Hand-over after a visit to a CT scanner factory. Its test rooms lie on both sides of one corridor, and staff carry water phantoms from room to room by hand. The plant wants a six-axis industrial arm with a gripper, riding on a powered floor track. Other imaging plants have asked for the same, so plan for 100 complete units a year at a works cost of €90,000 each, without the control cabinet.

What they need:

- **Arm:** 50 kg at the tool flange and 2,050 mm from the first axis to the wrist centre, all round. They will fit other tools later, so the flange must be ISO 9409-1-100-6-M8.
- **Track:** at least 14 m of working travel, covered in 12 s or less.
- **Room:** track and carriage, without the arm, within a strip 1,100 mm wide. The whole run, moving cables included, within 20 m.
- **Mass:** 4.5 t installed at most. The arm must go up in one lift on their 1-tonne hoist.
- **Phantom:** 200 mm across, 222 mm long, 9 kg with its holder. The holder has a flat stem, 24 mm thick and 60 mm high, between two sloped collars 25.3 mm apart. It must be set down within ±0.5 mm.
- **Supply:** the cabinet is theirs and stands near the middle of the track. It gives 200 V to the servo motors. Mean draw may be 2.5 kW.
- **Duty:** two shifts, indoors, with dust and mopped floors: IP54. Nobody will grease it daily.
- **Faults:** if power or air fails, every axis stays where it is and the phantom stays in the gripper. If the control fails at full track speed, the carriage must be caught at either end without damage.

The designer's answer:

**What the corridor asks of each axis**

1. **Load cases.** The worst static case is 50 kg at full stretch. I estimate the links at 70 kg (lower arm), 105 kg (elbow with four motors), 25 kg (forearm) and 30 kg (wrist). About J2 that gives (70 × 0.43 + 105 × 0.87 + 25 × 1.42 + 30 × 1.90 + 50 × 2.075) × 9.81 = 3.1 kN m. The track moves about 950 kg.

**Sixteen metres of straight travel**

2. **Ten equal welded modules.** Each is 1,760 mm long, with two S235 box tubes of 120 × 200 × 6 mm. That length is 22 rail-screw pitches of 80 mm and 8 rack-screw pitches of 220 mm, so rails and rack run on across the joints. Solid bars of that size would weigh 6.6 t, over the 4.5 t limit. With 11.2 kN from one guide block (half of 8 kN m / 0.45 m, plus a quarter of the weight) midway between feet 640 mm apart, a tube sags FL³/48EI = 0.015 mm.

3. **Rolling guides.** Plain slides with a friction of 0.15 would use 0.15 × 9.3 kN × 1.5 m/s = 2.1 kW while moving, against a mean of 2.5 kW for the whole machine. Two size 35 profile rails with four blocks need a fraction of that. Rail and rack lie against one milled land on the right-hand bed.

4. **Rack, not belt.** A belt with a stiffness of 2 MN per unit strain would give about 8 mm at mid-track under 4 kN. The rack has a 10 mm pitch and its pinion 30 teeth, so one turn is 300 mm. A 3,000 rpm motor through 10:1 gives 1.5 m/s. The force is 22 N m × 10 × 0.87 / 0.0477 m = 4.0 kN, and 14 m takes 9.7 s. The motor lies inward across the carriage. Turned outward, it would reach 1,036 mm from the centreline.

5. **Ends.** At 1.5 m/s the carriage carries ½ × 950 × 1.5² = 1,070 J, and a drive still pushing with 11 kN adds 1,100 J over the 100 mm stroke. Two absorbers of 3,400 J stand at each end. The mean force is 2,170 J / 0.1 m / 2 = 10.9 kN on each. Taking 14 kN, the 25 mm end plate sees 14 kN × 79 mm / 10,600 mm³ = 104 MPa at its bolts.

**An arm that turns right round with its cables inside**

6. **Hollow J1 and J3.** An outside cable loop would wrap round the base in a full turn. The harness therefore rises through a 72 mm pipe in J1 and crosses J3 in a 48 mm one. J1's 180° fall on as little as 365 mm, or 493° a metre, so I specify wires that bear 500°.

7. **One-sided lower arm in ductile iron.** A fork would need a second shoulder bearing and would block the cable path. The shank is about 180 × 130 mm with 10 mm walls; J2's peak of 7.8 kN m gives 27 MPa, so stiffness decides. Aluminium would be 0.4 times as stiff. The elbow, forearm and wrist castings are aluminium A356, because their mass sits far out.

8. **Wrist motors in the elbow.** Moving the J5 and J6 motors (5 kg each) to the wrist would add about 0.1 kN m to J2, whose reducer has only about 1% to spare. A 38 mm tube and an 18 mm shaft inside it carry their motion forward. The price is gear play: about 0.9° at J6's reducer, or 0.9 × 60 / 41 = 1.3 minutes of arc at the flange.

9. **Drives.** Continuous torque:

| Axis | Needs | Motor × ratio × efficiency | Reducer rating |
|---|---|---|---|
| J1 | 570 kg m² to 175°/s in 0.9 s: 1,930 N m | 30 × 105 × 0.8 = 2,500 N m | 1,960 N m |
| J2 | 3,100 N m | 30 × 129 × 0.85 = 3,290 N m | 3,136 N m |
| J3 | 1,030 N m | 12 × 110 × 0.85 = 1,120 N m | 1,176 N m |
| J4 | about 110 N m | 4 × 82 × 0.83 = 270 N m | 412 N m |
| J5 | about 110 N m | 4 × 82 × 0.8 = 260 N m | 265 N m |
| J6 | 26 N m with the phantom | 4 × 63 × 0.75 = 190 N m | 265 N m |

   With a ratio of 118.5, J2's motor would give 3,020 N m, about 3% too little to stand at full stretch with 50 kg for long. With 129 it can if my estimated masses hold, and 175°/s takes 3,760 of its 4,000 rpm; its brake holds 35 × 129 = 4.5 kN m. The reducers' own main bearings carry the links, and their tilting ratings must be confirmed with the supplier.

10. **A J1 stop beyond 360°.** A fixed stop would take away part of the circle. A pin under the turret pushes a swinging dog against a steel ring at ±183°. In a full-speed overrun the ring flattens and is replaced.

**Keeping hold of the phantom**

11. **Spring-closed gripper.** The spring keeps 300 N without air. The fingers' square notches carry the 89 N on ledges, so the weight doesn't wedge the jaws open. The 25 mm fingers enter between the collars with 0.15 mm on each side.

**Nineteen lines that follow the carriage**

12. **Gliding energy chain, fed near mid-track.** This halves the moving length. Each line has its own lane and is tied at both ends. Tool lines leave the elbow through a valve box and run outside the forearm in a conduit with 1,380 mm free, for J4's ±360°.

**How the pieces are made at 100 a year**

- Sand castings, machined: base (cast iron); turret and lower arm (ductile iron); hoods, duct, elbow, forearm and wrist housings (A356). Dies wouldn't pay. Shapes need draft, 3 mm of machining stock and openings for cores.
- Track: sawn tube and flat bar, welded, then the rail seats milled, so that welding doesn't spoil them.
- Carriage: one 40 mm steel plate, bored and tapped.
- Covers, brackets and plates: laser-cut, bent where needed.
- Spur gears: turned, hobbed, case-hardened, ground. Wrist shafts: turned 42CrMo4 with ground seats.
- Bought: motors, reducers, rails, rack, gearbox, mitre gears, bearings, seals, absorbers, chain, gripper, rotary union, connectors.

To meet the cost aim, J1 and J2 use one type of motor, J4 to J6 another, J5 and J6 use one type of reducer, and all welded modules are alike.

**Assembly and service**

1. Level and join the modules; fit covers and chain trough, then rails and rack.
2. Run on the blocks; fit carriage, end stops, gearbox, oil lines and chain.
3. Build the arm on a stand that is open below: turret, J1 reducer, pipe, base, then J2, lower arm and elbow.
4. Fit the long shafts, J4 reducer and forearm. Push on the bench-built wrist, whose splines engage by sliding, and fix it with eight M8 screws from outside. Then put the three wrist motors into the elbow.
5. Fit valve box and gripper, lay the harnesses, fill with grease, close the covers.
6. Hoist the arm by four eyebolts onto two pins, fix it with four M20 screws and plug it in.

An air-driven pump oils blocks and rack. Gear rooms have grease inlets and outlets. A screw slides the track gearbox to reset its mesh.

**Check against the brief**

- Reach, all round: met, 150 + 870 + √(170² + 1,016²) = 2,050 mm.
- 50 kg: not shown yet for standing at full stretch without the brake, where J2's motor gives 3,290 N m against 3,100. That is 6% over a load I have only estimated, and the reducer's rating is about 1% over it; J3's motor has 9%. The links' masses must be confirmed before these are ordered, and larger ones chosen if they don't suffice. The rest is to be tested.
- Flange: met, six M8 on a 100 mm circle, a 63 mm recess and an 8 mm pin hole. Phantom stem: met, with 60.3 mm notches for its 60 mm, and fingers that open to 28 mm for its 24 mm.
- Travel: met, 15.77 m between limit flags. Time: met, 9.7 s for 14 m.
- Strip: met, 989 mm. Length: met, 18.1 m with the chain's bend at its furthest.
- Mass: estimated at 3.9 t, with 560 kg for the arm; to be weighed.
- ±0.5 mm: not shown. The 0.3 mm of play between the collars lets the phantom's middle sag by 0.3 / 43 × 177 = 1.2 mm. The fingers must take up that play, or the taught positions allow for it; then it is to be tested.
- 200 V: met, all seven servo motors are made for it. 2.5 kW mean: to be tested.
- IP54: missed in the lower arm and the cable duct. Both are open where the harness crosses between them; it is sleeved, and each hollow has a drain. A disc with a lip seal must close the gap between duct and hub round the harness, and its wear has to be tested. The duct's window reaches 159 mm from J2's axis but the hub's mouth only 108 mm, so the disc's shape, and the room it leaves the harness to swing, have to be worked out first. The tongue of the lower arm's cover must make way for it, and both drains must then be plugged. The base misses it too, through two open 6 mm drains in the deck and four open 6 mm tooling holes in its foot, which all need plugs. The rest is to be tested.
- No daily greasing: expected, from the oil pump and the closed gear rooms; how long a tankful lasts is to be tested.
- Two shifts: no life is shown yet. Those of reducers, guide blocks, wrist gears and twisted wires have to be worked out for the plant's cycle.
- Power or air loss: for axes at rest, met by their brakes, the tightest being J2's with 4.5 kN m against 3.1; stopping from speed is to be tested. So is the spring's grip, since the phantom's weight hangs about 150 mm beyond the fingers.
- Runaway carriage: the energy is met, 2,170 J against 6,800 J; that the arm and its mounts take the jolt without damage is to be tested.
- €90,000: not costed, which must be done before release. Shared drives, equal modules, sand castings and flat plates serve it.

Weak spots I can't accept: J1's crush ring is estimated to absorb 2 kJ, which may not do even for the phantom with the drive cut, while 50 kg at full stretch and speed brings about 2.7 kJ, without the motor's spinning rotor. The ring must be enlarged for both and for what the drive adds until it is cut, and pin and dog must be sized for the force it then passes on. A full-speed blow damages the J2 and J3 stops; whether they still catch the arm has to be worked out, and they must be strengthened if not.

A weak spot still open: the conduit wears sooner if every cycle uses J4's whole roll. I must ask the plant how often that happens, and set the conduit's replacement interval from a life test.

I have yet to put the hub's seal, the base's plugs and the safer stops into the model that follows, and I won't release it until all are in.

design.py (build123d, millimetres) builds the pieces and their assembly, and ends with product, the parts list, where each made piece names the folder of its shop programs. Its other words: bodies: what moves as one, the first standing still; joins: how the copies of a body hold; joints: a tree, each at 0 in the pose drawn; flexible: thin and springy; stops: copies that meet at the end of a range; couples: gears, screws, belts and cables; followers: pushed along until they touch; order: each copy with the way it comes from, and how far; show: about six seconds of the product at work; stands: false if it is held, hung or bolted down; mounted: what a wall, door or bench holds; prop: only held or worked on; pushed: stays until it is moved on; yearly: how many are made in a year; spec: the ratings, loads, sizes and flows of such a product; drives: what moves each axis; tools: tool points with their payload; harnesses: wires and cables with their ends, holds and runs, cut to length; tolerances: datums, sizes and fits that matter, by piece. Part 1 of 6:

FILE: design.py
"""Six-axis industrial arm, 50 kg at 2,050 mm, on a rack-driven floor track, with a gripper for CT phantoms."""

import math
from collections import defaultdict, namedtuple
from functools import cache
from itertools import accumulate

from build123d import *


# ---------------------------------------------------------------- axes and pose
DECK_Z = 400  # top of the carriage
J2_X, J2_Z = 150, 565
LOWER_ARM = 870
J4_Z = 170
FOREARM = 1016
FLANGE_X = 175
BASE_TURN = -90  # the base's connectors face the energy chain
POSE = {"J1": 72, "J2": -7, "J3": 61, "J4": 0, "J5": 36, "J6": -18}
# J3 is the elbow's own angle; counted from the horizontal, with J2's share, it covers 440 degrees.
# The limits are the controller's; J1, J2 and J3 meet their stops two to four degrees beyond them.
LIMITS = {"J1": (-180, 180), "J2": (-90, 135), "J3": (-200, 80), "J4": (-360, 360), "J5": (-125, 125), "J6": (-360, 360)}

BASE = Pos(0, 0, DECK_Z) * Rot(0, 0, BASE_TURN)
TURRET = BASE * Rot(0, 0, POSE["J1"])
ARM = TURRET * Pos(J2_X, 0, J2_Z) * Rot(0, POSE["J2"], 0)
ELBOW = ARM * Pos(0, 0, LOWER_ARM) * Rot(0, POSE["J3"], 0)
FORE = ELBOW * Pos(0, 0, J4_Z) * Rot(POSE["J4"], 0, 0)
WRIST = FORE * Pos(FOREARM, 0, 0)
TILT = WRIST * Rot(0, POSE["J5"], 0)
TOOL = TILT * Plane((FLANGE_X, 0, 0), (0, 0, 1), (1, 0, 0)).location * Rot(0, 0, POSE["J6"])
X, Y, Z = Vector(1, 0, 0), Vector(0, 1, 0), Vector(0, 0, 1)

# ---------------------------------------------------------------- shop standards
STOCK = 3  # machining allowance on castings
DRAFT = math.tan(math.radians(1.5))
PLAY = 0.04  # a spigot under its bore
TIGHT = 0.011  # a pressed seat over its bore: m5
SHRUNK = 0.04  # a reducer's sleeve over the bore of its gear, and other heavy press fits
UNDER = 0.01  # a small gear's bore under its size; the keyed gears are shrunk on warm
RING_TIGHT = 0.026  # a bore under the bearing ring that turns with it: the tight half of N7
WIDE_PLAY = 0.02  # a seat over 100 is milled round, to the middle of H7
FACE_RING, FACE_RECESS = 2, (1.6, 3)  # cord of an O-ring under a flange; depth and width of its recess
LEAD_IN = 0.6
PILOT = 3  # depth of the recess that centres a reducer's output
PITCH = {3: 0.5, 4: 0.7, 5: 0.8, 6: 1, 8: 1.25, 10: 1.5, 12: 1.75, 16: 2, 20: 2.5}
CLEAR = {3: 3.4, 4: 4.5, 5: 5.5, 6: 6.6, 8: 9, 10: 11, 12: 13.5, 16: 17.5, 20: 22}
HEAD = {3: 5.5, 4: 7, 5: 8.5, 6: 10, 8: 13, 10: 16, 12: 18, 16: 24, 20: 30}  # ISO 4762
SPOT = {4: 8, 5: 10, 6: 11, 8: 15, 10: 18, 12: 20, 16: 28, 20: 40}
HEX_KEY = {3: 2.5, 4: 3, 5: 4, 6: 5, 8: 6, 10: 8, 12: 10, 16: 14, 20: 17}
POINT = math.tan(math.radians(20))  # a 140 degree drill point
BEARINGS = {"6001": (12, 28, 8), "6002": (15, 32, 9), "6801": (12, 21, 5), "6802": (15, 24, 5), "6807": (35, 47, 7), "6908": (40, 62, 12)}
KEY, KEY_LENGTH, KEY_SEAT = 5, 12, 3  # DIN 6885 B 5 x 5 x 12, and the depth t1 of its seat
STOP_D, STOP_LENGTH, STOP_SPIGOT = 50, 26, (30, 6)  # the buffers of J2 and J3; the spigot takes the shear
END_FLOAT = 0.5  # between a floating bearing and the floor of its seat
NIP = 0.1  # a clamped bearing ring stands so far proud
WAVE_ROOM, WAVE_SPRINGS = 1.5, {"6908": (0.7, 4), "6002": (0.35, 3)}  # fitted height; thickness and number of waves

# Servo motors
Motor = namedtuple("Motor", "side corner body cap cap_d spigot pcd m flange shaft reach key")
TRACK_MOTOR = Motor(174, 230, 255, 50, 116, 114.3, 200, 12, 18, 32, 58, 10)
MAIN_MOTOR = Motor(174, 230, 195, 40, 90, 114.3, 200, 12, 20, 32, 58, 10)
ELBOW_MOTOR = Motor(130, 166, 170, 36, 80, 110, 145, 8, 13, 24, 34, 8)
WRIST_MOTOR = Motor(90, 113, 148, 28, 56, 80, 100, 6, 9, 14, 64, 5)

# Cycloidal reducers
# They are built to the robot maker's order; sizes and bolt circles are those of their class, not of a catalogue number
Reducer = namedtuple("Reducer", "d case length spigot step pcd n m out_d out_pcd out_n out_m sleeve bore reach key ratio recess", defaults=(None,))
J1_REDUCER = Reducer(347, 70, 90, 284, 15, 316, 8, 16, 240, 190, 9, 16, 110, 84, 72, 10, 35)
J2_REDUCER = Reducer(347, 68, 80, 284, 15, 316, 24, 12, 240, 180, 12, 16, 56, 32, 15, 10, 129)
J3_REDUCER = Reducer(250, 56, 65, 200, 11, 228, 8, 10, 180, 144, 9, 12, 80, 60, 32, 8, 36.75)
J4_REDUCER = Reducer(196, 47, 54, 160, 12, 178, 12, 8, 160, 144, 12, 8, 60, 44, 33, 6, 41, (55, 7))
WRIST_REDUCER = Reducer(164, 26, 32, 84, 12, 148, 8, 6, 116, 96, 12, 6, 30, 21, 29, 5, 41, (32, 11.5))
# The J2 case is bolted in groups of three, but for three places under the turret's wall.
J2_BOLT_ANGLES = sorted({22.5 + 45 * k + 10 * j for k in range(8) for j in (-1, 0, 1)} - {57.5, 67.5, 212.5})

Gear = namedtuple("Gear", "module teeth width bore key")
J1_PINION = Gear(2.5, 28, 28, MAIN_MOTOR.shaft - UNDER, MAIN_MOTOR.key)
J1_CENTRE_GEAR = Gear(2.5, 84, 25, J1_REDUCER.sleeve, J1_REDUCER.key)
J3_PINION = Gear(2, 30, 18, ELBOW_MOTOR.shaft - UNDER, ELBOW_MOTOR.key)
J3_CENTRE_GEAR = Gear(2, 90, 17, J3_REDUCER.sleeve, J3_REDUCER.key)
WRIST_PINION = Gear(2, 22, 14, WRIST_MOTOR.shaft - UNDER, WRIST_MOTOR.key)
J6_PINION = Gear(2, 26, 14, WRIST_MOTOR.shaft - UNDER, WRIST_MOTOR.key)
J4_WHEEL = Gear(2, 44, 14, J4_REDUCER.sleeve, J4_REDUCER.key)
J5_WHEEL = Gear(2, 44, 14, 34 - 3 * UNDER, KEY)
J6_WHEEL = Gear(2, 40, 14, 14 - UNDER, KEY)
TRANSFER_PINION = Gear(2, 24, 12, 15 - UNDER, KEY)
IDLER_GEAR = Gear(2, 33, 11, 28 - RING_TIGHT, 0)
TRANSFER_WHEEL = Gear(2, 24, 11, WRIST_REDUCER.sleeve, WRIST_REDUCER.key)
# Mitre gears: the cone's apex is the origin; front and back are measured from it.
# They are keyed and shrunk on, and their thrust goes through a collar or shoulder into the next bearing.
Mitre = namedtuple("Mitre", "module teeth face front back bore key")
J5_MITRE = Mitre(2.5, 28, 12, 27, 42, 30, KEY)
J5_MITRE_PINION = J5_MITRE._replace(back=60, bore=40 - UNDER)
J6_MITRE = Mitre(2, 20, 9, 14, 26, 15 - UNDER, KEY)
CROSS_MITRE = J6_MITRE._replace(bore=16 - UNDER)


# ---------------------------------------------------------------- places and outlines
def polar(r, angle, centre=(0, 0)):
    return centre[0] + r * math.cos(math.radians(angle)), centre[1] + r * math.sin(math.radians(angle))


def ring(pcd, n, start=None):
    return [polar(pcd / 2, (180 / n if start is None else start) + 360 * k / n) for k in range(n)]


def grid(us, vs):
    return [(u, v) for u in us for v in vs]


def about(centre, points):
    return [(centre[0] + u, centre[1] + v) for u, v in points]


def flipped(points):
    return [(u, -v) for u, v in points]


def rect(u0, u1, v0, v1):
    return [(u0, v0), (u1, v0), (u1, v1), (u0, v1)]


def square(size):
    return rect(-size / 2, size / 2, -size / 2, size / 2)


def level(z):
    """Sketch plane with (x, y)."""
    return Plane.XY.offset(z)


def side(y):
    """Sketch plane with (x, z), facing -y."""
    return Plane.XZ.offset(-y)


def across(x):
    """Sketch plane with (y, z), facing +x."""
    return Plane.YZ.offset(x)


def over(plane):
    return Plane(plane.origin, plane.x_dir, -plane.z_dir)


def axis(at, way):
    return Plane(Vector(at), z_dir=way)


def on(plane, points):
    return [plane.from_local_coords((p[0], p[1], 0)) for p in points]


def inset(points, by):
    """An anticlockwise polygon with its sides moved in, all alike or each by its own amount."""
    lines, out = [], []
    for k, (a, b) in enumerate(zip(points, points[1:] + points[:1])):
        length = math.dist(a[:2], b[:2])
        nx, ny = (a[1] - b[1]) / length, (b[0] - a[0]) / length
        lines.append((nx, ny, nx * a[0] + ny * a[1] + (by[k] if isinstance(by, list) else by)))
    for (a, b, c), (d, e, f) in zip(lines[-1:] + lines, lines):
        out.append(((c * e - b * f) / (a * e - b * d), (a * f - c * d) / (a * e - b * d)))
    return out


def closed(arcs):
    """A face from corners, each one point or the three of an arc, joined by lines."""
    edges = []
    for arc, after in zip(arcs, arcs[1:] + arcs[:1]):
        if len(arc) == 3:
            edges.append(Edge.make_three_point_arc(*arc))
        if (Vector(arc[-1]) - Vector(after[0])).length > 1e-6:
            edges.append(Edge.make_line(arc[-1], after[0]))
    return Face(Wire(edges))


def outline(points, r=0):
    """A polygon with corners of radius r; a third number gives a corner its own."""
    arcs = []
    for before, here, after in zip(points[-1:] + points, points, points[1:] + points[:1]):
        p, radius = Vector(here[:2]), here[2] if len(here) > 2 else r
        if radius:
            a, b = (Vector(before[:2]) - p).normalized(), (Vector(after[:2]) - p).normalized()
            half = math.acos(a.dot(b)) / 2
            run = radius / math.tan(half)
            arcs.append((p + a * run, p + (a + b).normalized() * (radius / math.sin(half) - radius), p + b * run))
        else:
            arcs.append((p,))
    return closed(arcs)


def belt(circles, less=0):
    """The outline that runs anticlockwise round circles (u, v, radius); a negative radius is a hollow."""
    circles, ways, arcs = [(u, v, r - less) for u, v, r in circles], [], []
    for a, b in zip(circles, circles[1:] + circles[:1]):
        ways.append(math.degrees(math.atan2(b[1] - a[1], b[0] - a[0]) - math.acos((a[2] - b[2]) / math.dist(a[:2], b[:2]))))
    for c, first, last in zip(circles, ways[-1:] + ways, ways):
        turn = (last - first) % 360 - 360 * (c[2] < 0)
        arcs.append([polar(c[2], first + turn * t, c) for t in (0, 0.5, 1)])
    return closed(arcs)


def disc(d, centre=(0, 0)):
    return Face(Wire.make_circle(d / 2, Plane((*centre, 0))))


# ---------------------------------------------------------------- features, for use inside BuildPart
CUT = Mode.SUBTRACT


def pad(plane, sketch, amount, mode=Mode.ADD):
    extrude(plane * sketch, amount=abs(amount), dir=plane.z_dir * math.copysign(1, amount), mode=mode)


def block(x0, x1, y0, y1, z0, z1, r=0, mode=Mode.ADD):
    pad(level(z0), outline(rect(x0, x1, y0, y1), r), z1 - z0, mode)


def rod(plane, d, z0, z1, mode=Mode.ADD, at=((0, 0),)):
    extrude([plane.offset(z0) * disc(d, p) for p in at], amount=z1 - z0, dir=plane.z_dir, mode=mode)


def spin(plane, profile, mode=Mode.ADD):
    """Revolves (radius, height) points about the plane's normal."""
    revolve(plane * (Plane.XZ * outline(profile)), Axis(plane.origin, plane.z_dir), mode=mode)


def skin(sections, mode=Mode.ADD):
    """Lofts straight from one (plane, sketch) to the next."""
    loft([plane * sketch for plane, sketch in sections], ruled=True, mode=mode)


def ridge(plane):
    """Drafts an end face both ways from the parting; the plane's x runs along the pull."""
    for way in (-1, 1):
        split(bisect_by=axis(plane.origin, plane.z_dir + plane.x_dir * way * math.tan(math.radians(1))), keep=Keep.BOTTOM)


def edges_on(part, plane):
    return [e for e in part.edges() if all(abs((e.position_at(t) - plane.origin).dot(plane.z_dir)) < 1e-3 for t in (0, 0.4, 1))]


def facet(a, b, c):
    """The plane through three points that run anticlockwise, seen from outside."""
    return axis(a, (Vector(b) - Vector(a)).cross(Vector(c) - Vector(a)))


def faceted(planes, r, less=0):
    """The solid behind all planes, with its edges rounded."""
    with BuildPart() as p:
        Box(3000, 3000, 3000)
        for plane in planes:
            split(bisect_by=plane.offset(-r - less), keep=Keep.BOTTOM)
        offset(amount=r, kind=Kind.ARC)
    return p.part


# A machined feature: way points out of the metal, at lists its places or the corners of its outline.
Cut = namedtuple("Cut", "kind way at d depth above core pitch", defaults=(0, 0, 0))


def drilled(plane, at, d, depth):
    return Cut("drill", plane.z_dir, on(plane, at), d, depth + 1)


def tapped(plane, at, m, depth, through=False, pitch=None):
    pitch = pitch or PITCH[m]
    return Cut("tap", plane.z_dir, on(plane, at), m, depth + 2 * pitch * through, pitch=pitch)


def tapped_left(y, at, m, depth, through=False):
    """Threads in a face that looks toward +y, at side-view (x, z) places."""
    return tapped(side(y), at, m, depth, through)._replace(way=Y)


def reamed(plane, at, d, depth):
    return Cut("ream", plane.z_dir, on(plane, at), d, depth + 1)


def sunk(plane, at, d, depth, above=0, core=0):
    """Counterbore or spot face; above is the metal over the plane, core the hole that is already there."""
    return Cut("sink", plane.z_dir, on(plane, at), d, depth, above, core)


def bored(plane, d, depth, core=0, at=((0, 0),)):
    """A seat with a lead-in."""
    return Cut("bore", plane.z_dir, on(plane, at), d + WIDE_PLAY * (d > 100), depth, 0, core)


def sealed_seat(plane, d, depth, core):
    """A spigot's seat, with a recess at its mouth in which the flange squeezes an O-ring by a fifth."""
    return [Cut("seat", plane.z_dir, [plane.origin], d + WIDE_PLAY * (d > 100), depth, 0, core), sunk(plane, [(0, 0)], d + 2 * FACE_RECESS[1], FACE_RECESS[0], 0, d)]


def grease_way(plane, depth):
    return [tapped(plane, [(0, 0)], 8, 13), drilled(plane, [(0, 0)], 5, depth)]


def stop_seats(plane, at, depth):
    """Recess and thread for a buffer."""
    return [sunk(plane, at, *STOP_SPIGOT), tapped(plane.offset(-STOP_SPIGOT[1]), at, 16, depth)]


def faced(plane, d, core=0, above=STOCK):
    return Cut("face", plane.z_dir, [plane.origin], d, 0, above, core)


def milled(way, corners, cutter, above, depth=0):
    """A convex flat or pocket whose corners keep the cutter's radius."""
    return Cut("flat", way, corners, cutter, depth, above)


def keyseat(d, z, shoulder):
    """For a key that begins at z, on the +x side of a shaft along z; its round ends lie beyond the key's square ones."""
    return Cut("slot", X, [Vector(d / 2, 0, z), Vector(d / 2, 0, z + KEY_LENGTH)], KEY, KEY_SEAT, shoulder + 0.1)


def tap_drill(cut):
    """Diameter and depth of the hole under a thread."""
    return round(cut.d - cut.pitch + 0.001, 1), cut.depth + 2 * cut.pitch


def cutter_shapes(cut):
    r, deep, plane = cut.d / 2, -cut.depth, axis(cut.at[0], cut.way)
    if cut.kind in ("flat", "slot"):
        flat = [tuple(plane.to_local_coords(p))[:2] for p in cut.at]
        sketch = outline(flat, r) if cut.kind == "flat" else belt([(*p, r) for p in flat])
        return [Solid.extrude(plane.offset(deep) * sketch, cut.way * (cut.depth + cut.above + 0.5))]
    top = cut.above + 0.5 * bool(cut.above)
    profile = [(0, top), (r, top), (r, deep), (0, deep)]
    if cut.kind == "drill":
        profile[-1] = (0, deep - r * POINT)
    elif cut.kind == "ream":
        profile[-1:] = [(r - 0.1, deep), (r - 0.1, deep - 1), (0, deep - 1 - (r - 0.1) * POINT)]
    elif cut.kind == "tap":
        d, depth = tap_drill(cut)
        profile[-1:] = [(d / 2, deep), (d / 2, -depth), (0, -depth - d / 2 * POINT)]
    elif cut.kind == "bore":
        profile[1:2] = [(r + LEAD_IN, 0), (r, -LEAD_IN)]
    elif cut.kind in ("back", "bite"):  # a disc cutter works behind a flange, all round it or at some places
        profile = rect(cut.core / 2, r, 0, cut.above)
    tool = Solid.revolve(Plane.XZ * outline(profile), 360, Axis.Z)
    return [axis(p, cut.way).location * tool for p in cut.at]


def machine(cuts):
    for cut in cuts:
        add(cutter_shapes(cut), mode=CUT)


def cast(body, rooms):
    add(body)
    for room in rooms:
        add(room, mode=CUT)


def plate(sketch, t, *holes):
    """A flat piece on z = 0; holes are (diameter, places)."""
    pad(Plane.XY, sketch, t)
    for d, at in holes:
        rod(Plane.XY, d, 0, t, CUT, at)


def strip(line, t, r):
    """The section of bent sheet: line is one face, and the metal lies to its left."""
    points, other = [Vector(p) for p in line], []
    ways = [(b - a).normalized() for a, b in zip(points, points[1:])]
    face = []
    for p, a, b in zip(points, ways[:1] + ways, ways + ways[-1:]):
        turn = a.cross(b).Z
        q = p + Z.cross(a + b) * (t / (1 + a.dot(b)))
        face.append((p.X, p.Y, (r + t * (turn > 0)) * (abs(turn) > 1e-6)))
        other.append((q.X, q.Y, (r + t * (turn < 0)) * (abs(turn) > 1e-6)))
    return outline(face + other[::-1])


def case_bolts(unit):
    if unit is J2_REDUCER:
        return [polar(unit.pcd / 2, a) for a in J2_BOLT_ANGLES]
    return ring(unit.pcd, unit.n)


def output_bolts(unit):
    return ring(unit.out_pcd, unit.out_n)


def motor_bolts(motor):
    return ring(motor.pcd, 4)


def output_seat(plane, unit, wall, core, depth=PILOT):
    """Recess and bolt holes for a reducer's output face, which lies on the plane and looks into the metal."""
    return [bored(over(plane).offset(depth), unit.out_d, depth, core), drilled(over(plane), flipped(output_bolts(unit)), CLEAR[unit.out_m], wall + STOCK),
            sunk(plane.offset(wall), output_bolts(unit), SPOT[unit.out_m], 0, STOCK)]


# ================================================================ base
BASE_FRONT, BASE_REAR, BASE_HALF, BASE_LUG = 245, -290, 275, 32  # the foot is 535 x 550
BASE_BOLTS = grid((-200, 200), (-230, 230))  # four M20
BASE_TOP, BASE_DECK = 170, 25
J1_SEAT_Z = 245
J1_OUT = Plane((0, 0, J1_SEAT_Z - J1_REDUCER.length), X, -Z)
PANEL = Plane((BASE_REAR, 0, 78), -Y, -X)
PANEL_SCREWS = grid((-136, 0, 136), (-58, 58))
BASE_CEILING = J1_OUT.offset(BASE_DECK)
BASE_CLAMPS = [(-140, -52), (-140, 52)]
DOG_PAD, DOG_PLATE_SCREWS = rect(-282, -180, -148, 148), grid((-262, -222), (-128, 128))
BASE_EYES = grid((-154, 154), (-234, 234))  # M16 for the four eyebolts by which the folded arm is slung
BASE_PINS, BASE_PIN_D, LOCATING_SHANK = [(212, 178), (-212, -178)], 16, 12  # a round and a diamond pin locate it on the carriage
BASE_TOOLING = grid((-118, 118), (-226, 226))  # it is held by these while it is milled
BASE_TOOLING_CUTS = [drilled(level(BASE_LUG + STOCK), BASE_TOOLING, 6, BASE_LUG)]
BASE_FOOT_CUTS = [
    milled(-Z, on(level(0), rect(BASE_REAR - 25, BASE_FRONT + 25, -BASE_HALF - 25, BASE_HALF + 25)), 20, 2 * STOCK),
    sunk(level(BASE_LUG), BASE_BOLTS, SPOT[20], 0, STOCK), drilled(level(BASE_LUG), BASE_BOLTS, CLEAR[20], BASE_LUG),
    sunk(level(BASE_LUG), BASE_EYES, 36, 0, STOCK), tapped(level(BASE_LUG), BASE_EYES, 16, BASE_LUG, True), bored(over(Plane.XY), BASE_PIN_D, 20, at=flipped(BASE_PINS))]
# J1's grease goes in above the reducer, down through its carrier, and out at the front of the base's neck
J1_GREASE_WAY, J1_GREASE_D = [(J1_REDUCER.out_pcd / 2, 0)], 6.8
BASE_PLUG_SEAT = axis((182, 0, 145), X)
BASE_PLUG_CUTS = [drilled(BASE_PLUG_SEAT, [(0, 0)], J1_GREASE_D, BASE_PLUG_SEAT.origin.X - J1_GREASE_WAY[0][0]), tapped(BASE_PLUG_SEAT, [(0, 0)], 8, 13)]
BASE_CUTS = [
    faced(level(BASE_TOP), 376, 220), *output_seat(J1_OUT, J1_REDUCER, BASE_DECK, 120, BASE_TOP - J1_OUT.origin.Z),
    drilled(over(J1_OUT), J1_GREASE_WAY, J1_GREASE_D, 12), sunk(BASE_CEILING, BASE_CLAMPS, 24, 0, STOCK), tapped(BASE_CEILING, BASE_CLAMPS, 6, 14),
    milled(-X, on(PANEL, rect(-175, 175, -105, 95)), 63, 8), tapped(PANEL, PANEL_SCREWS, 6, 12),
    milled(Z, on(level(BASE_TOP), inset(DOG_PAD, [-20, -75, -20, -8])), 50, STOCK), tapped(level(BASE_TOP), DOG_PLATE_SCREWS, 16, 24, True)]


@cache
def base_body():
    (x, y), rear = BASE_BOLTS[-1], BASE_REAR - 5.5
    foot = [(x, -y, 45), (x + 405, 0, -400), (x, y, 45), (0, y + 405, -400), (-x, y, 45), (-x, -y, 45), (0, -y - 405, -400)]
    with BuildPart() as lugs:
        skin([(level(-STOCK), belt(foot)), (level(BASE_LUG + STOCK), belt(foot, 1.5))])
        fillet(edges_on(lugs, level(BASE_LUG + STOCK)), 6)
    with BuildPart() as tunnel:
        box = rect(rear, -100, -156, 156)
        skin([(level(-STOCK), outline(box, 14)), (level(152), outline(inset(box, 3), 11))])
        fillet(edges_on(tunnel, level(152)), 7)
    with BuildPart() as p:
        spin(Plane.XY, [(0, -STOCK), (238, -STOCK), (232, 70, 40), (182, 135, 30), (180, BASE_TOP + STOCK), (0, BASE_TOP + STOCK)])
        add([lugs.part, tunnel.part])
        seat = inset(DOG_PAD, [0, -55, 0, 0])  # runs into the neck
        skin([(level(140), outline(inset(seat, -2), 14)), (level(BASE_TOP + STOCK), outline(seat, 12))])
        for u, v in BASE_BOLTS:  # a rib to each lug
            rib = Plane((0, 0, 0), (u, v, 0), Z)
            skin([(rib.offset(20), outline(rect(170, 284, -12, 12), 6)), (rib.offset(128), outline(rect(170, 192, -8, 8), 6))])
    return p.part


@cache
def base_room():
    ceiling = BASE_CEILING.origin.Z - STOCK
    with BuildPart() as p:
        spin(Plane.XY, [(0, -STOCK), (212, -STOCK), (214, 66, 30), (168, ceiling, 10), (64, ceiling, 5), (62, J1_OUT.origin.Z + STOCK),
                        (116, J1_OUT.origin.Z + STOCK), (117, BASE_TOP + STOCK), (0, BASE_TOP + STOCK)])
        pad(PANEL.offset(8), outline(rect(-126, 126, -46, 46), 12), -175)
        block(BASE_REAR + 22, -130, -138, 138, -STOCK, ceiling - 1, 14)
        for x, y in BASE_TOOLING[1::2]:
            block(x - 12, x + 12, -y - 12, y + 12, -STOCK, 8, 10)
    return p.part


def make_base():
    with BuildPart() as p:
        cast(base_body(), [base_room()])
        machine(BASE_TOOLING_CUTS + BASE_FOOT_CUTS + BASE_CUTS + BASE_PLUG_CUTS)
    return p.part


# J1 turns a full circle, so the pin under the turret's front pushes a dog aside until that meets a crush ring, at 183 degrees either way.
DOG_PIVOT, DOG_T, DOG_SWING = (-320, 0), 25, 20
DOG_SHOULDER, DOG_WASHER, DOG_END_PLAY = 30, (21, 37, 3), 0.4
DOG_H = DOG_SHOULDER - DOG_WASHER[2] - DOG_END_PLAY  # faced on both sides
DOG_HUB, DOG_NOSE, DOG_LENGTH, DOG_BORE, DOG_STOP_R = 22, 12, 132, 20, 90
DOG_OUTLINE = [(0, 0, DOG_HUB), (DOG_LENGTH, 0, DOG_NOSE)]
DOG_FLANK = DOG_SWING - math.degrees(math.asin((DOG_HUB - DOG_NOSE) / DOG_LENGTH))
CRUSH_D, CRUSH_BORE, CRUSH_FOOT = 60, 36, [(-22, 8, 0), (5, 24, 0), (8, 36), (45, 36), (45, 73), (-34, 73), (-34, 36)]
CRUSH_AT = polar(DOG_HUB + CRUSH_D / 2, DOG_FLANK + 90, polar(DOG_STOP_R, DOG_FLANK, DOG_PIVOT))
CRUSH_SCREWS = [(x - CRUSH_AT[0], y - CRUSH_AT[1]) for x, y in DOG_PLATE_SCREWS if y > 0]
CRUSH_CUTS = [drilled(level(DOG_T), CRUSH_SCREWS, CLEAR[16], DOG_T)]
DOG_PLATE = [(-346, -30), *inset(DOG_PAD, [0, 18, 0, 0]), (-346, 30)]
DOG_PLATE_CUTS = [tapped(level(DOG_T), [DOG_PIVOT], 16, DOG_T, True), drilled(level(DOG_T), DOG_PLATE_SCREWS, CLEAR[16], DOG_T)]
DOG_CUTS = [reamed(level(DOG_H), [(0, 0)], DOG_BORE, DOG_H)]


def make_dog_plate():
    with BuildPart() as p:
        plate(outline(DOG_PLATE, 12), DOG_T)
        machine(DOG_PLATE_CUTS)
    return p.part


def make_crush_ring():
    with BuildPart() as p:
        pad(Plane.XY, outline(CRUSH_FOOT, 4), DOG_T)
        plate(disc(CRUSH_D), DOG_T, (CRUSH_BORE, [(0, 0)]))
        machine(CRUSH_CUTS)
    return p.part


def make_stop_dog():
    with BuildPart() as p:
        plate(belt(DOG_OUTLINE), DOG_H)
        machine(DOG_CUTS)
    return p.part


PANEL_T, BULKHEAD_D, BULKHEAD_PITCH = 6, 12, 1  # the air unions have M12 x 1
PANEL_SOCKETS = [(-42, 0), (30, 0)]
SOCKET_SCREWS = grid((-16, 16), (-51.5, 51.5))  # size 16B bulkhead housing, whose frame takes four modules
PANEL_BATTERY, BATTERY_SCREWS = (93, 0), grid((-22, 22), (-38, 38))
PANEL_AIR, PANEL_EARTH = (-112, 28), (-112, -20)
CONNECTOR_PLATE_CUTS = [tapped(level(PANEL_T), [p for c in PANEL_SOCKETS for p in about(c, SOCKET_SCREWS)] + about(PANEL_BATTERY, BATTERY_SCREWS), 4, PANEL_T, True),
                        tapped(level(PANEL_T), [PANEL_EARTH], 6, PANEL_T, True)]


def make_connector_plate():
    with BuildPart() as p:
        plate(outline(rect(-145, 145, -67, 67), 8), PANEL_T, (CLEAR[6], PANEL_SCREWS), (BULKHEAD_D + 0.5, [PANEL_AIR]))
        for centre in PANEL_SOCKETS:
            pad(Plane.XY, outline(about(centre, rect(-18, 18, -43, 43)), 3), PANEL_T, CUT)
        pad(Plane.XY, outline(about(PANEL_BATTERY, square(62)), 6), PANEL_T, CUT)
        machine(CONNECTOR_PLATE_CUTS)
    return p.part


# Cable pipes stand on a reducer's output face and run back through it
Pipe = namedtuple("Pipe", "d bore length flange pcd")
J1_PIPE, J3_PIPE, PIPE_FLANGE = Pipe(80, 72, 182, 118, 102), Pipe(55, 48, 112, 92, 76), 6


def pipe_profile(pipe):
    r, b = pipe.d / 2, pipe.bore / 2
    return ([(pipe.flange / 2, -PIPE_FLANGE), (pipe.flange / 2, 0), (r, 0), (r, pipe.length - 2), (r - 0.8, pipe.length)],
            [(b + 3, -PIPE_FLANGE), (b, 3 - PIPE_FLANGE), (b, pipe.length - 1.5), (b + 1.5, pipe.length)])


def pipe_cuts(pipe):
    return [drilled(over(level(-PIPE_FLANGE)), ring(pipe.pcd, 4), CLEAR[5], PIPE_FLANGE)]


def turned(outside, inside=None):
    """A lathe piece along z from its outer and inner (radius, z) profiles, both with z rising."""
    spin(Plane.XY, outside + (inside or [(0, outside[0][1]), (0, outside[-1][1])])[::-1])


def make_j1_cable_pipe():
    with BuildPart() as p:
        turned(*pipe_profile(J1_PIPE))
        machine(pipe_cuts(J1_PIPE))
    return p.part


def make_j3_cable_pipe():
    with BuildPart() as p:
        turned(*pipe_profile(J3_PIPE))
        machine(pipe_cuts(J3_PIPE))
    return p.part


# ================================================================ turret
def centres(a, b):
    return a.module * (a.teeth + b.teeth) / 2


SKIRT_R, WAIST_R, CHEEK_R = 212, 192, 183
CHEEK_RIGHT, CHEEK_LEFT, TURRET_LEFT, TUNNEL_END = -15, 35, 82, 205
TURRET_BOX = [(-225, 328), (180, 328), (266, 465), (266, 680), (20, 680), (-275, 575), (-275, 375)]
TURRET_BACK = [(-225, 328), (-25, 328), (-25, 664), (-275, 575), (-275, 375)]
TURRET_CORNER = facet((-275, 30, 0), (-275, 30, 1), (-135, TURRET_LEFT + STOCK, 0))
TUNNEL_ROOT = [(-180, 290), (170, 290), (170, 348), (0, 432), (-180, 436)]
TUNNEL_MOUTH = [(-62, 318), (70, 318), (104, 360), (0, 422), (-62, 422)]
HOOD_LEAN = 26
HOOD_SEAT = Plane((0, -30, 680), X, (0, -math.cos(math.radians(HOOD_LEAN)), math.sin(math.radians(HOOD_LEAN))))
J1_MOTOR_ANGLE, J1_MOTOR_Z, J1_ROOM_TOP = 205, 346, 322
J1_SEAT = Plane((0, 0, J1_SEAT_Z), (*polar(1, J1_MOTOR_ANGLE), 0), -Z)
J1_MOTOR = Plane((*polar(centres(J1_PINION, J1_CENTRE_GEAR), J1_MOTOR_ANGLE), J1_MOTOR_Z), -Y, -Z)
J1_SEAL = (J1_PIPE.d, 100, 10)
J2_SEAT = Plane((J2_X, CHEEK_LEFT, J2_Z), X, Y)
J2_MOTOR = Plane((J2_X, CHEEK_RIGHT + STOCK, J2_Z), -X, Y)
J2_BOLT_SEAT, J2_BOLTS = over(J2_SEAT).offset(38), flipped(case_bolts(J2_REDUCER))
LID_T = 4
LID_SEAT = Plane((-275, 0, 569), (295, 0, 105), (-105, 0, 295))
LID = [(3, -78), (264, -36), (264, 82), (152, 82), (3, 26)]
LID_SCREWS = [(12, -55), (9, 10), (150, 74), (250, 75)]
HATCH = rect(-128, -34, 446, 542)
HATCH_SCREWS = inset(HATCH, 8) + [(-92, HATCH[0][1] + 8)]
DUCT_SCREWS = [(-50, 330), (63, 330), (-4, 410), (-50, 410)]
STOP_R = 222
J2_STOPS = [polar(STOP_R, a, (J2_X, J2_Z)) for a in (177, -77)]
J1_PIN_R, J1_PIN_D, J1_PIN_LENGTH, J1_PIN_SEAT = 205, 32, 98, 50  # tough steel, left as sold
J1_LUG_R, J1_LUG_HALF = J1_PIN_R + 36, 42
SPARE_SEAT = Plane(TURRET_CORNER.origin + TURRET_CORNER.z_dir.cross(Z) * 125 + Z * 368, Z, TURRET_CORNER.z_dir)  # a screw blanks the thread for a cable bracket
SPARE_RIB = [(0, rect(-204, -130, 312, 364)), (80, rect(-174, -136, 316, 357)), (112, rect(-150, -138, 317, 328))]  # leads from it down to the waist
ROOF_SEAT, ROOF_SCREWS = level(424), grid((-58,), (122, 152))  # two more blanked threads, on the tunnel
TURRET_CLAMP = Plane((32, CHEEK_RIGHT + STOCK, 470), Z, -Y)
TURRET_NIPPLE = axis((J2_X, CHEEK_RIGHT + 2, J2_Z + 134), -Y)
TURRET_PLUGS = [axis((-WAIST_R, 0, 295), -X), axis((J2_X + CHEEK_R, 16.5, J2_Z), X)]  # J1 in, J2 out
TURRET_PLUG_CUTS = [cut for at, depth in zip(TURRET_PLUGS, (56, 48)) for cut in grease_way(at, depth)] + [tapped(SPARE_SEAT, [(0, 0)], 8, 20, True)]


def on_hood(points):
    """Side-view (x, z) points in the plane of the hood's flange."""
    return [(x, (z - HOOD_SEAT.origin.Z) / math.cos(math.radians(HOOD_LEAN))) for x, z in points]


HOOD_RIM = inset(TURRET_BOX, [5, 4, 2, 1, 1, 3, 5])
HOOD_SCREWS = on_hood([(30, 670), (110, 670), (185, 670), (255, 668), (255, 600), (255, 535), (254, 470), (214, 405), (172, 342),
                       (80, 342), (-20, 342), (-120, 342), (-218, 342), (-263, 395), (-263, 535)])
TURRET_CUTS = [
    faced(J1_SEAT, 2 * J1_LUG_R + 6, 260, 2 * STOCK), bored(J1_SEAT, J1_REDUCER.spigot, J1_REDUCER.step + 2, 270), tapped(J1_SEAT, case_bolts(J1_REDUCER), 16, 28),
    bored(over(level(J1_SEAT_Z)), J1_PIN_D - SHRUNK, J1_PIN_SEAT, at=[(J1_PIN_R, 0)]),
    sunk(over(level(J1_ROOM_TOP + 1)), [(0, 0)], 116, 0, 2, 80), bored(over(level(J1_ROOM_TOP + 1)), J1_SEAL[1], J1_SEAL[2], 80),
    milled(Z, on(J1_MOTOR, square(MAIN_MOTOR.side + 6)), 50, 7), *sealed_seat(over(J1_MOTOR), MAIN_MOTOR.spigot, 8, 76), tapped(over(J1_MOTOR), motor_bolts(MAIN_MOTOR), 12, 18),
    sunk(ROOF_SEAT, ROOF_SCREWS, SPOT[6], 0, 4), tapped(ROOF_SEAT, ROOF_SCREWS, 6, 12), sunk(TURRET_CLAMP, [(0, 0)], 24, 0, STOCK), tapped(TURRET_CLAMP, [(0, 0)], 6, 14),
    faced(J2_SEAT, J2_REDUCER.d + 2, 250), bored(J2_SEAT, J2_REDUCER.spigot, J2_REDUCER.step + 2, 260),
    milled(Y, on(side(TURRET_LEFT), rect(-170, -5, 440, 690)), 50, STOCK), tapped_left(TURRET_LEFT, HATCH_SCREWS, 5, 13.5, True),
    milled(Y, on(side(TUNNEL_END), rect(-85, 125, 298, 442)), 50, STOCK), tapped_left(TUNNEL_END, DUCT_SCREWS, 6, 14),
    faced(axis((J2_STOPS[1][0], TURRET_LEFT, J2_STOPS[1][1]), Y), 56), *stop_seats(over(side(TURRET_LEFT)), flipped(J2_STOPS), 27.5),
    milled(-Y, on(J2_MOTOR, square(MAIN_MOTOR.side + 6)), 50, STOCK), *sealed_seat(over(J2_MOTOR), MAIN_MOTOR.spigot, 8, 70), tapped(over(J2_MOTOR), motor_bolts(MAIN_MOTOR), 12, 18),
    sunk(TURRET_NIPPLE, [(0, 0)], 18, 0, 2), tapped(TURRET_NIPPLE, [(0, 0)], 8, 10), drilled(TURRET_NIPPLE, [(0, 0)], 5, 32),
    milled(HOOD_SEAT.z_dir, on(HOOD_SEAT, on_hood(rect(-300, 290, 312, 690))), 50, 4), tapped(HOOD_SEAT, HOOD_SCREWS, 6, 10)]
TURRET_OUTER_CUTS = [
    sunk(J2_BOLT_SEAT, J2_BOLTS, SPOT[12], 0, 12), drilled(J2_BOLT_SEAT, J2_BOLTS, CLEAR[12], 38),
    milled(LID_SEAT.z_dir, on(LID_SEAT, rect(-30, 266, -115, 115)), 20, 7), tapped(LID_SEAT, LID_SCREWS, 5, 10)]


def turret_back():
    """The housing's left rear corner, round the J1 motor."""
    with BuildPart() as p:
        skin([(side(y), outline([(*at, r) for at, r in zip(inset(TURRET_BACK, y * DRAFT), (14, 14, 3, 14, 14))])) for y in (0, TURRET_LEFT + STOCK)])
        split(bisect_by=TURRET_CORNER, keep=Keep.BOTTOM)
    return p.part


@cache
def turret_body():
    cheek = [(J2_X, J2_Z, CHEEK_R), (-8, 310, 30), (185, 310, 30)]
    with BuildPart() as box:
        skin([(side(0), outline(TURRET_BOX, 14)), (side(-220), outline(inset(TURRET_BOX, 220 * DRAFT), 14))])
        split(bisect_by=HOOD_SEAT.offset(STOCK), keep=Keep.BOTTOM)
    with BuildPart() as upright:
        skin([(side(CHEEK_RIGHT), belt(cheek, 0.6)), (side(0), belt(cheek)), (side(CHEEK_LEFT + STOCK), belt(cheek, 1.2))])
        fillet(edges_on(upright, side(CHEEK_RIGHT)) + edges_on(upright, side(CHEEK_LEFT + STOCK)), 5)
    with BuildPart() as p:
        spin(Plane.XY.rotated((0, 0, 30)), [(0, J1_SEAT_Z - 7), (SKIRT_R, J1_SEAT_Z - 7), (SKIRT_R, 270, 5), (WAIST_R, 280, 8), (WAIST_R - 2, 326, 12), (0, 345)])
        ridge(Plane((0, 0, J1_SEAT_Z - 5.5), Y, -Z))
        add(box.part)
        pad(level(320), closed([[polar(WAIST_R - 16, a) for a in (185, 270, 355)]]), 16)  # fills in under the housing's floor
        add(turret_back())
        skin([(side(y), outline(section, 4)) for y, section in SPARE_RIB])
        add(upright.part)
        skin([(side(-25), outline(inset(TUNNEL_ROOT, 14), 14)), (side(0), outline(TUNNEL_ROOT, 14)), (side(TUNNEL_END + STOCK), outline(TUNNEL_MOUTH, 10))])
        belly = [(-212, 310), (-90, 310), (-90, 345), (-236, 345)]  # under the J1 motor
        skin([(side(-152), outline(inset(belly, 4), 6)), (side(0), outline(belly, 6)), (side(34), outline(inset(belly, 1), 6))])
        spin(axis((J2_STOPS[1][0], 0, J2_STOPS[1][1]), Y), [(0, -10), (30, -10, 4), (31, 0), (27, TURRET_LEFT + STOCK), (0, TURRET_LEFT + STOCK)])
        buttress = [(*J2_STOPS[1], 12), (125, 330, 12), (176, 328, 12)]  # leads the front stop's blow into the tunnel
        skin([(side(y), belt(buttress, less)) for y, less in ((0, 0), (TURRET_LEFT - 2, 2))])
        lug = [(160, J1_SEAT_Z - 5), (J1_LUG_R, J1_SEAT_Z - 5), (J1_LUG_R, 304), (160, 324)]  # for the J1 stop pin
        skin([(side(y), outline(inset(lug, abs(y) * DRAFT), 4)) for y in (-J1_LUG_HALF, 0, J1_LUG_HALF)])
    return p.part


@cache
def turret_room():
    with BuildPart() as p:
        pad(side(CHEEK_RIGHT), outline(inset(TURRET_BOX, [24, 23, 21, 21, 21, 22, 24]), 8), 200)
        split(bisect_by=HOOD_SEAT.offset(STOCK + 1), keep=Keep.BOTTOM)
        well = [(-252, -160), (-36, -160), (-36, TURRET_LEFT - 13), (-138, TURRET_LEFT - 13), (-252, 25)]  # for the J1 motor
        skin([(level(z), outline([(*at, r) for at, r in zip(inset(well, [0, 0, 0, 0, rear]), (10, 10, 3, 10, 10))])) for z, rear in ((353, 28), (386, 0), (683, 0))])
        split(bisect_by=HOOD_SEAT.offset(STOCK + 1), keep=Keep.BOTTOM)
        tunnel = [(-46, 346), (56, 346), (70, 362), (-6, 402), (-46, 402)]
        skin([(side(-30), outline([(-46, 354), (56, 354), (60, 395), (0, 418), (-46, 418)], 10)), (side(60), outline([(-46, 346), (56, 346), (66, 380), (0, 416), (-46, 416)], 10)),
              (side(TUNNEL_END + STOCK), outline(tunnel, 10))])
        pad(side(TURRET_LEFT + STOCK), outline(inset(HATCH, 17), 10), 20)
        spin(Plane.XY, [(0, J1_SEAT_Z - 7), (139, J1_SEAT_Z - 7), (137, J1_ROOM_TOP, 14), (45, J1_ROOM_TOP), (45, 375, 8), (0, 375)])
        rod(over(J1_MOTOR), 84, -74, 10)
        rod(side(TURRET_LEFT), 56, 0, 46, CUT, J2_STOPS[:1])  # a boss behind the rear stop
        spin(J2_SEAT, [(0, -55), (40, -55), (42, -18), (138, -18), (139, STOCK), (0, STOCK)])
    return p.part


def make_turret():
    with BuildPart() as p:
        cast(turret_body(), [turret_room()])
        machine(TURRET_CUTS + TURRET_OUTER_CUTS + TURRET_PLUG_CUTS)
    return p.part


def stop_pin_profile():
    return stepped(0, (J1_PIN_D, J1_PIN_LENGTH))


def make_j1_stop_pin():
    with BuildPart() as p:
        turned(stop_pin_profile())
    return p.part


HOOD_FACE, HOOD_WALL, HOOD_FLANGE = -262, 5, 8


def hood_point(x, z):
    return on(HOOD_SEAT, on_hood([(x, z)]))[0]


HOOD_FACETS = [side(HOOD_FACE), over(HOOD_SEAT).offset(40),
               facet(hood_point(246, 660), hood_point(20, 660), (20, HOOD_FACE, 661)),
               facet(hood_point(20, 668), hood_point(-256, 570), (0, HOOD_FACE, 654)),
               facet(hood_point(-254, 570), hood_point(-240, 380), (-205, HOOD_FACE, 570)),
               facet(hood_point(-220, 352), hood_point(170, 352), (0, HOOD_FACE, 390)),
               facet(hood_point(165, 352), hood_point(249, 484), (165, HOOD_FACE, 396)),
               facet(hood_point(247, 470), hood_point(248, 660), (244, HOOD_FACE, 660)),
               facet((158, HOOD_FACE, 420), (222, -190, 448), (240, HOOD_FACE, 545))]


@cache
def turret_hood_body():
    with BuildPart() as p:
        add(faceted(HOOD_FACETS, 12))
        split(bisect_by=HOOD_SEAT)
        rim = on_hood(HOOD_RIM)
        skin([(HOOD_SEAT.offset(-2), outline(rim, 14)), (HOOD_SEAT.offset(HOOD_FLANGE), outline(inset(rim, 0.5), 14))])
    return HOOD_SEAT.to_local_coords(p.part)


@cache
def turret_hood_room():
    with BuildPart() as p:
        add(faceted(HOOD_FACETS, 12 - HOOD_WALL, HOOD_WALL))
        split(bisect_by=HOOD_SEAT.offset(-2))
    return HOOD_SEAT.to_local_coords(p.part)


TURRET_HOOD_CUTS = [milled(-Z, on(level(0), on_hood(rect(-300, 290, 310, 700))), 63, STOCK),
                    drilled(level(0), HOOD_SCREWS, CLEAR[6], HOOD_FLANGE)._replace(way=-Z)]


def make_turret_hood():
    with BuildPart() as p:
        cast(turret_hood_body(), [turret_hood_room()])
        machine(TURRET_HOOD_CUTS)
    return p.part


def make_turret_lid():
    with BuildPart() as p:  # the J1 motor is lowered in under it
        plate(outline(LID, 6), LID_T, (CLEAR[5], LID_SCREWS))
    return p.part


HATCH_T = 3


def make_turret_hatch():
    with BuildPart() as p:
        plate(outline(HATCH, 6), HATCH_T, (CLEAR[5], HATCH_SCREWS))
    return p.part


# The duct leads the harness round the lower arm's hub to the J2 axis.
DUCT = [(-62, 318), (70, 318), (242, 524), (232, 626), (150, 632), (-62, 446)]
DUCT_INNER, DUCT_OUTER, DUCT_WALL, DUCT_FOOT = 258, 320, 4, 14
DUCT_LID = Plane((44, 283, 539), (212, 0, 186), Vector(-186, 0, 212).normalized() + Y / 50).offset(-0.5)
DUCT_LID_SCREWS = [(-112, 0), (0, 17), (112, 0)]
DUCT_TIE, DUCT_WAY = Vector(45, 295, 455), Vector(1, 0, 1).normalized()
DUCT_WINDOW = [(J2_X + 14, J2_Z - 4, 56), (88, 478, 52)]
DUCT_CUTS = [milled(-Y, on(side(TUNNEL_END), rect(-85, 125, 298, 442)), 50, 2), milled(Y, on(side(DUCT_INNER - 2), rect(-30, 30, 290, DUCT[0][1] + 0.6)), 20, 40),
             sunk(side(TUNNEL_END + DUCT_FOOT), DUCT_SCREWS, SPOT[6], 0, DUCT_OUTER - TUNNEL_END - DUCT_FOOT)._replace(way=Y),
             drilled(side(TUNNEL_END), DUCT_SCREWS, CLEAR[6], DUCT_FOOT)]
DUCT_LID_CUTS = [tapped(DUCT_LID, DUCT_LID_SCREWS, 4, 10, True)]
DUCT_DRAIN_CUTS = [drilled(over(level(DUCT[0][1])), [(0, -DUCT_INNER - 20)], 8, 8)]  # lies 20 under the tunnel's floor, so that no water runs into the turret


@cache
def cable_duct_body():
    with BuildPart() as p:
        skin([(side(y), outline(inset(DUCT, less), r)) for y, less, r in ((DUCT_INNER, 0, 16), (DUCT_OUTER - 12, 1, 15), (DUCT_OUTER, 12, 10))])
        skin([(side(TUNNEL_END - 2), outline(inset(TUNNEL_MOUTH, 1.5), 15)), (side(DUCT_INNER), outline(inset(TUNNEL_MOUTH, 0.4), 16))])
    return p.part


@cache
def cable_duct_room():
    room = inset(DUCT, [DUCT_WALL + 1] * 4 + [10, DUCT_WALL + 1])
    bridge = Plane((DUCT_TIE.X, DUCT_OUTER - DUCT_WALL, DUCT_TIE.Z), DUCT_WAY, -Y)  # for the harness's tie
    with BuildPart() as p:
        skin([(side(DUCT_INNER + DUCT_WALL), outline(room, 12)), (side(DUCT_OUTER - 14), outline(room, 12)), (side(DUCT_OUTER - DUCT_WALL), outline(inset(DUCT, 15), 8))])
        pad(side(TUNNEL_END - 2), outline(inset(TUNNEL_MOUTH, DUCT_WALL + 2), 12), TUNNEL_END - DUCT_INNER - 14)
        pad(side(DUCT_INNER), belt(DUCT_WINDOW), -2 * DUCT_WALL)
        pad(DUCT_LID.offset(1), outline(rect(-100, 100, -18, 9), 6), -14)
        rod(side(TUNNEL_END - 2), 20, TUNNEL_END - DUCT_OUTER - 2, 0, CUT, DUCT_SCREWS)
        pad(bridge, outline(rect(-12, 12, -6, 6)), 10, CUT)
        pad(bridge, outline(rect(-6, 6, -6, 6)), 6)
    return max(p.solids(), key=lambda solid: solid.volume)


def make_cable_duct():
    with BuildPart() as p:
        cast(cable_duct_body(), [cable_duct_room()])
        machine(DUCT_CUTS + DUCT_LID_CUTS + DUCT_DRAIN_CUTS)
    return p.part


def make_duct_lid():
    with BuildPart() as p:
        plate(outline(rect(-122, 122, -24, 24), 6), HATCH_T, (4.5, DUCT_LID_SCREWS))
    return p.part


# ================================================================ lower arm
ARM_OUT_Y = CHEEK_LEFT + J2_REDUCER.length
ARM_INNER, ARM_MID, ARM_OUTER, ARM_HEAD = ARM_OUT_Y - PILOT, 180, 246, 256
ARM_WALL, ARM_FLANGE, ARM_BEVEL = 10, 26, 20
ARM_OUTLINE = [(0, 0, 160), (494, 300, -400), (390, 590, -300), (0, LOWER_ARM, 124), (-390, 590, -300), (-494, 300, -400)]
J2_OUT = Plane((0, ARM_OUT_Y, 0), X, Y)
J3_OUT = Plane((0, ARM_OUT_Y, LOWER_ARM), Z, Y)
HUB_MOUTH = 216
COVER_T = 5
LOW_COVER = [(-68, 116), (68, 116), (60, 262), (-60, 262)]
LOW_COVER_SCREWS = inset(LOW_COVER, 10)
TOP_COVER = [(-80, 716), (80, 716), (104, 880), (78, 948), (28, 975), (-28, 975), (-78, 948), (-104, 880)]
TOP_COVER_SCREWS = inset(TOP_COVER, 9) + grid((-83, 83), (798,)) + grid((-48, 48), (725,))
ARM_COVERS = [(LOW_COVER, ARM_OUTER), (TOP_COVER, ARM_HEAD)]
ARM_RAMP = [(ARM_OUTER - 6, 70, 560), (ARM_HEAD - 1, 64, TOP_COVER[0][1])]  # from the shank up to the thicker head: height, half width and place of its foot and top
BLANKING_D, BLANKING_AT = 16, (-70, 888)
ARM_CLAMPS = [(26, 220), (26, 756)]
ARM_CLAMP_Y = 140
ARM_LUG = [(42, 192), (86, 168), (76, 294), (58, 294)]  # meets the J2 buffers

ARM_STOP_PADS = grid((-103, 103), (LOWER_ARM - 165,))  # the flanks are thickened inside where the J3 buffer meets them
ARM_PAD = rect(-32, 32, 420, 520)  # the equipment pad; its holes go right through
ARM_PAD_CUTS = [drilled(side(ARM_INNER), inset(ARM_PAD, 12), 6, 20), drilled(side(ARM_OUTER), inset(ARM_PAD, 12), 6, 20)._replace(way=Y)]
ARM_DRAIN_CUTS = [drilled(axis((0, ARM_MID + 15, STOCK - ARM_OUTLINE[0][2]), -Z), [(0, 0)], 8, 14)]  # for what splashes into the open hub
ARM_CUTS = [
    milled(Y, on(side(ARM_MID - 6), rect(-50, 50, -190, STOCK - ARM_OUTLINE[0][2])), 20, 70),  # takes off the gate
    faced(over(J2_OUT).offset(PILOT), 290, 60), *output_seat(J2_OUT, J2_REDUCER, ARM_FLANGE, 60),
    faced(over(J3_OUT).offset(PILOT), 240, 80), *output_seat(J3_OUT, J3_REDUCER, ARM_FLANGE - 4, 90),
    milled(Y, on(side(ARM_OUTER), rect(-95, 95, 90, 290)), 50, STOCK), milled(Y, on(side(ARM_HEAD), rect(-125, 125, 690, 995)), 50, STOCK),
    tapped_left(ARM_OUTER, LOW_COVER_SCREWS, 6, 20, True), tapped_left(ARM_HEAD, TOP_COVER_SCREWS, 6, 14),
    sunk(side(ARM_CLAMP_Y), ARM_CLAMPS, 20, 0, STOCK + 2)._replace(way=Y), tapped_left(ARM_CLAMP_Y, ARM_CLAMPS, 6, 14)]


def arm_shape(wall=0):
    """The bevelled box section that sweeps from hub to hub; with a wall, the room inside."""
    y0, y1, bevel = ARM_INNER + 2 + wall, ARM_OUTER - 2 - wall, ARM_BEVEL - wall / 2
    with BuildPart() as p:
        skin([(side(y), belt(ARM_OUTLINE, wall + less)) for y, less in ((y0, bevel), (y0 + bevel, 1.5), (ARM_MID, 0), (y1 - bevel, 1.5), (y1, bevel))])
        fillet([e for y in (y0, y0 + bevel, y1 - bevel, y1) for e in edges_on(p, side(y))], 18 - wall)
    return p.part


@cache
def lower_arm_body():
    with BuildPart() as p:
        add(arm_shape())
        for seat, r in ((J2_OUT, 132), (J3_OUT, 100)):
            spin(seat, [(0, -PILOT - STOCK), (r, -PILOT - STOCK), (r + 3, 16), (0, 16)])
        for cover, y in ARM_COVERS:
            skin([(side(ARM_OUTER - 14), outline(inset(cover, -4), 14)), (side(y + STOCK), outline(inset(cover, -1), 11))])
        skin([(side(y), outline(rect(-half, half, z, TOP_COVER[0][1] + 14), 5)) for y, half, z in ARM_RAMP])
        skin([(side(ARM_INNER + 6), outline(inset(ARM_PAD, -4), 10)), (side(ARM_INNER), outline(ARM_PAD, 6))])
        skin([(side(ARM_INNER + 10), outline(inset(ARM_LUG, -2), 8)), (side(TURRET_LEFT + 10), outline(ARM_LUG, 6))])
    return p.part


@cache
def lower_arm_room():
    with BuildPart() as p:
        add(arm_shape(ARM_WALL))
        rod(J2_OUT, 310, 0, ARM_FLANGE + STOCK, CUT)
        rod(J3_OUT, 250, 0, ARM_FLANGE - 4 + STOCK, CUT)
        rod(side(ARM_CLAMP_Y + STOCK), 30, 0, 30, CUT, ARM_CLAMPS)
        rod(side(ARM_MID - 4), 52, 0, 70, CUT, ARM_STOP_PADS)
        rod(side(ARM_OUTER + STOCK), HUB_MOUTH, 0, 40)
        rod(J2_OUT, 110, -PILOT - STOCK, 40)
        rod(J3_OUT, J3_PIPE.flange + 6, -PILOT - STOCK, 40)
        for cover, y in ARM_COVERS:
            pad(side(y + STOCK), outline(inset(cover, 16), 16), 30)
    return p.part


def make_lower_arm():
    with BuildPart() as p:
        cast(lower_arm_body(), [lower_arm_room()])
        machine(ARM_PAD_CUTS + ARM_CUTS + ARM_DRAIN_CUTS)
    return p.part


def make_lower_arm_cover():
    tongue = [(-42, LOW_COVER[0][1]), (-36, 62), (36, 62), (42, LOW_COVER[0][1])]  # shields the harness where it crosses the hub's mouth
    with BuildPart() as p:
        plate(outline(LOW_COVER[:1] + tongue + LOW_COVER[1:], 10), COVER_T, (CLEAR[6], LOW_COVER_SCREWS))
    return p.part


def make_upper_arm_cover():
    with BuildPart() as p:
        plate(outline(TOP_COVER, 10), COVER_T, (CLEAR[6], TOP_COVER_SCREWS), (BLANKING_D, [BLANKING_AT]))
    return p.part


# ================================================================ elbow
ELBOW_HALF, ELBOW_TOP, ELBOW_ROOM = 107, 292, 96
ELBOW_SIDE = [(-300, 58), (150, 58), (150, 268), (90, ELBOW_TOP), (-300, ELBOW_TOP)]
ELBOW_BACK = Plane((-92, 0, ELBOW_TOP), -Y, (-234, 0, 166))
ELBOW_BACK_SCREWS = grid((-101, 101), (-55, -150, -245))
MOTOR_BOX = [(-144, -112), (116, -68), (122, -2), (-84, 110), (-198, 106), (-260, 48), (-221, -78)]
MOTOR_BOX_FLARE = [-24, -6, -6, -6, -6, -6, -14]
MOTOR_BOX_Y = -216
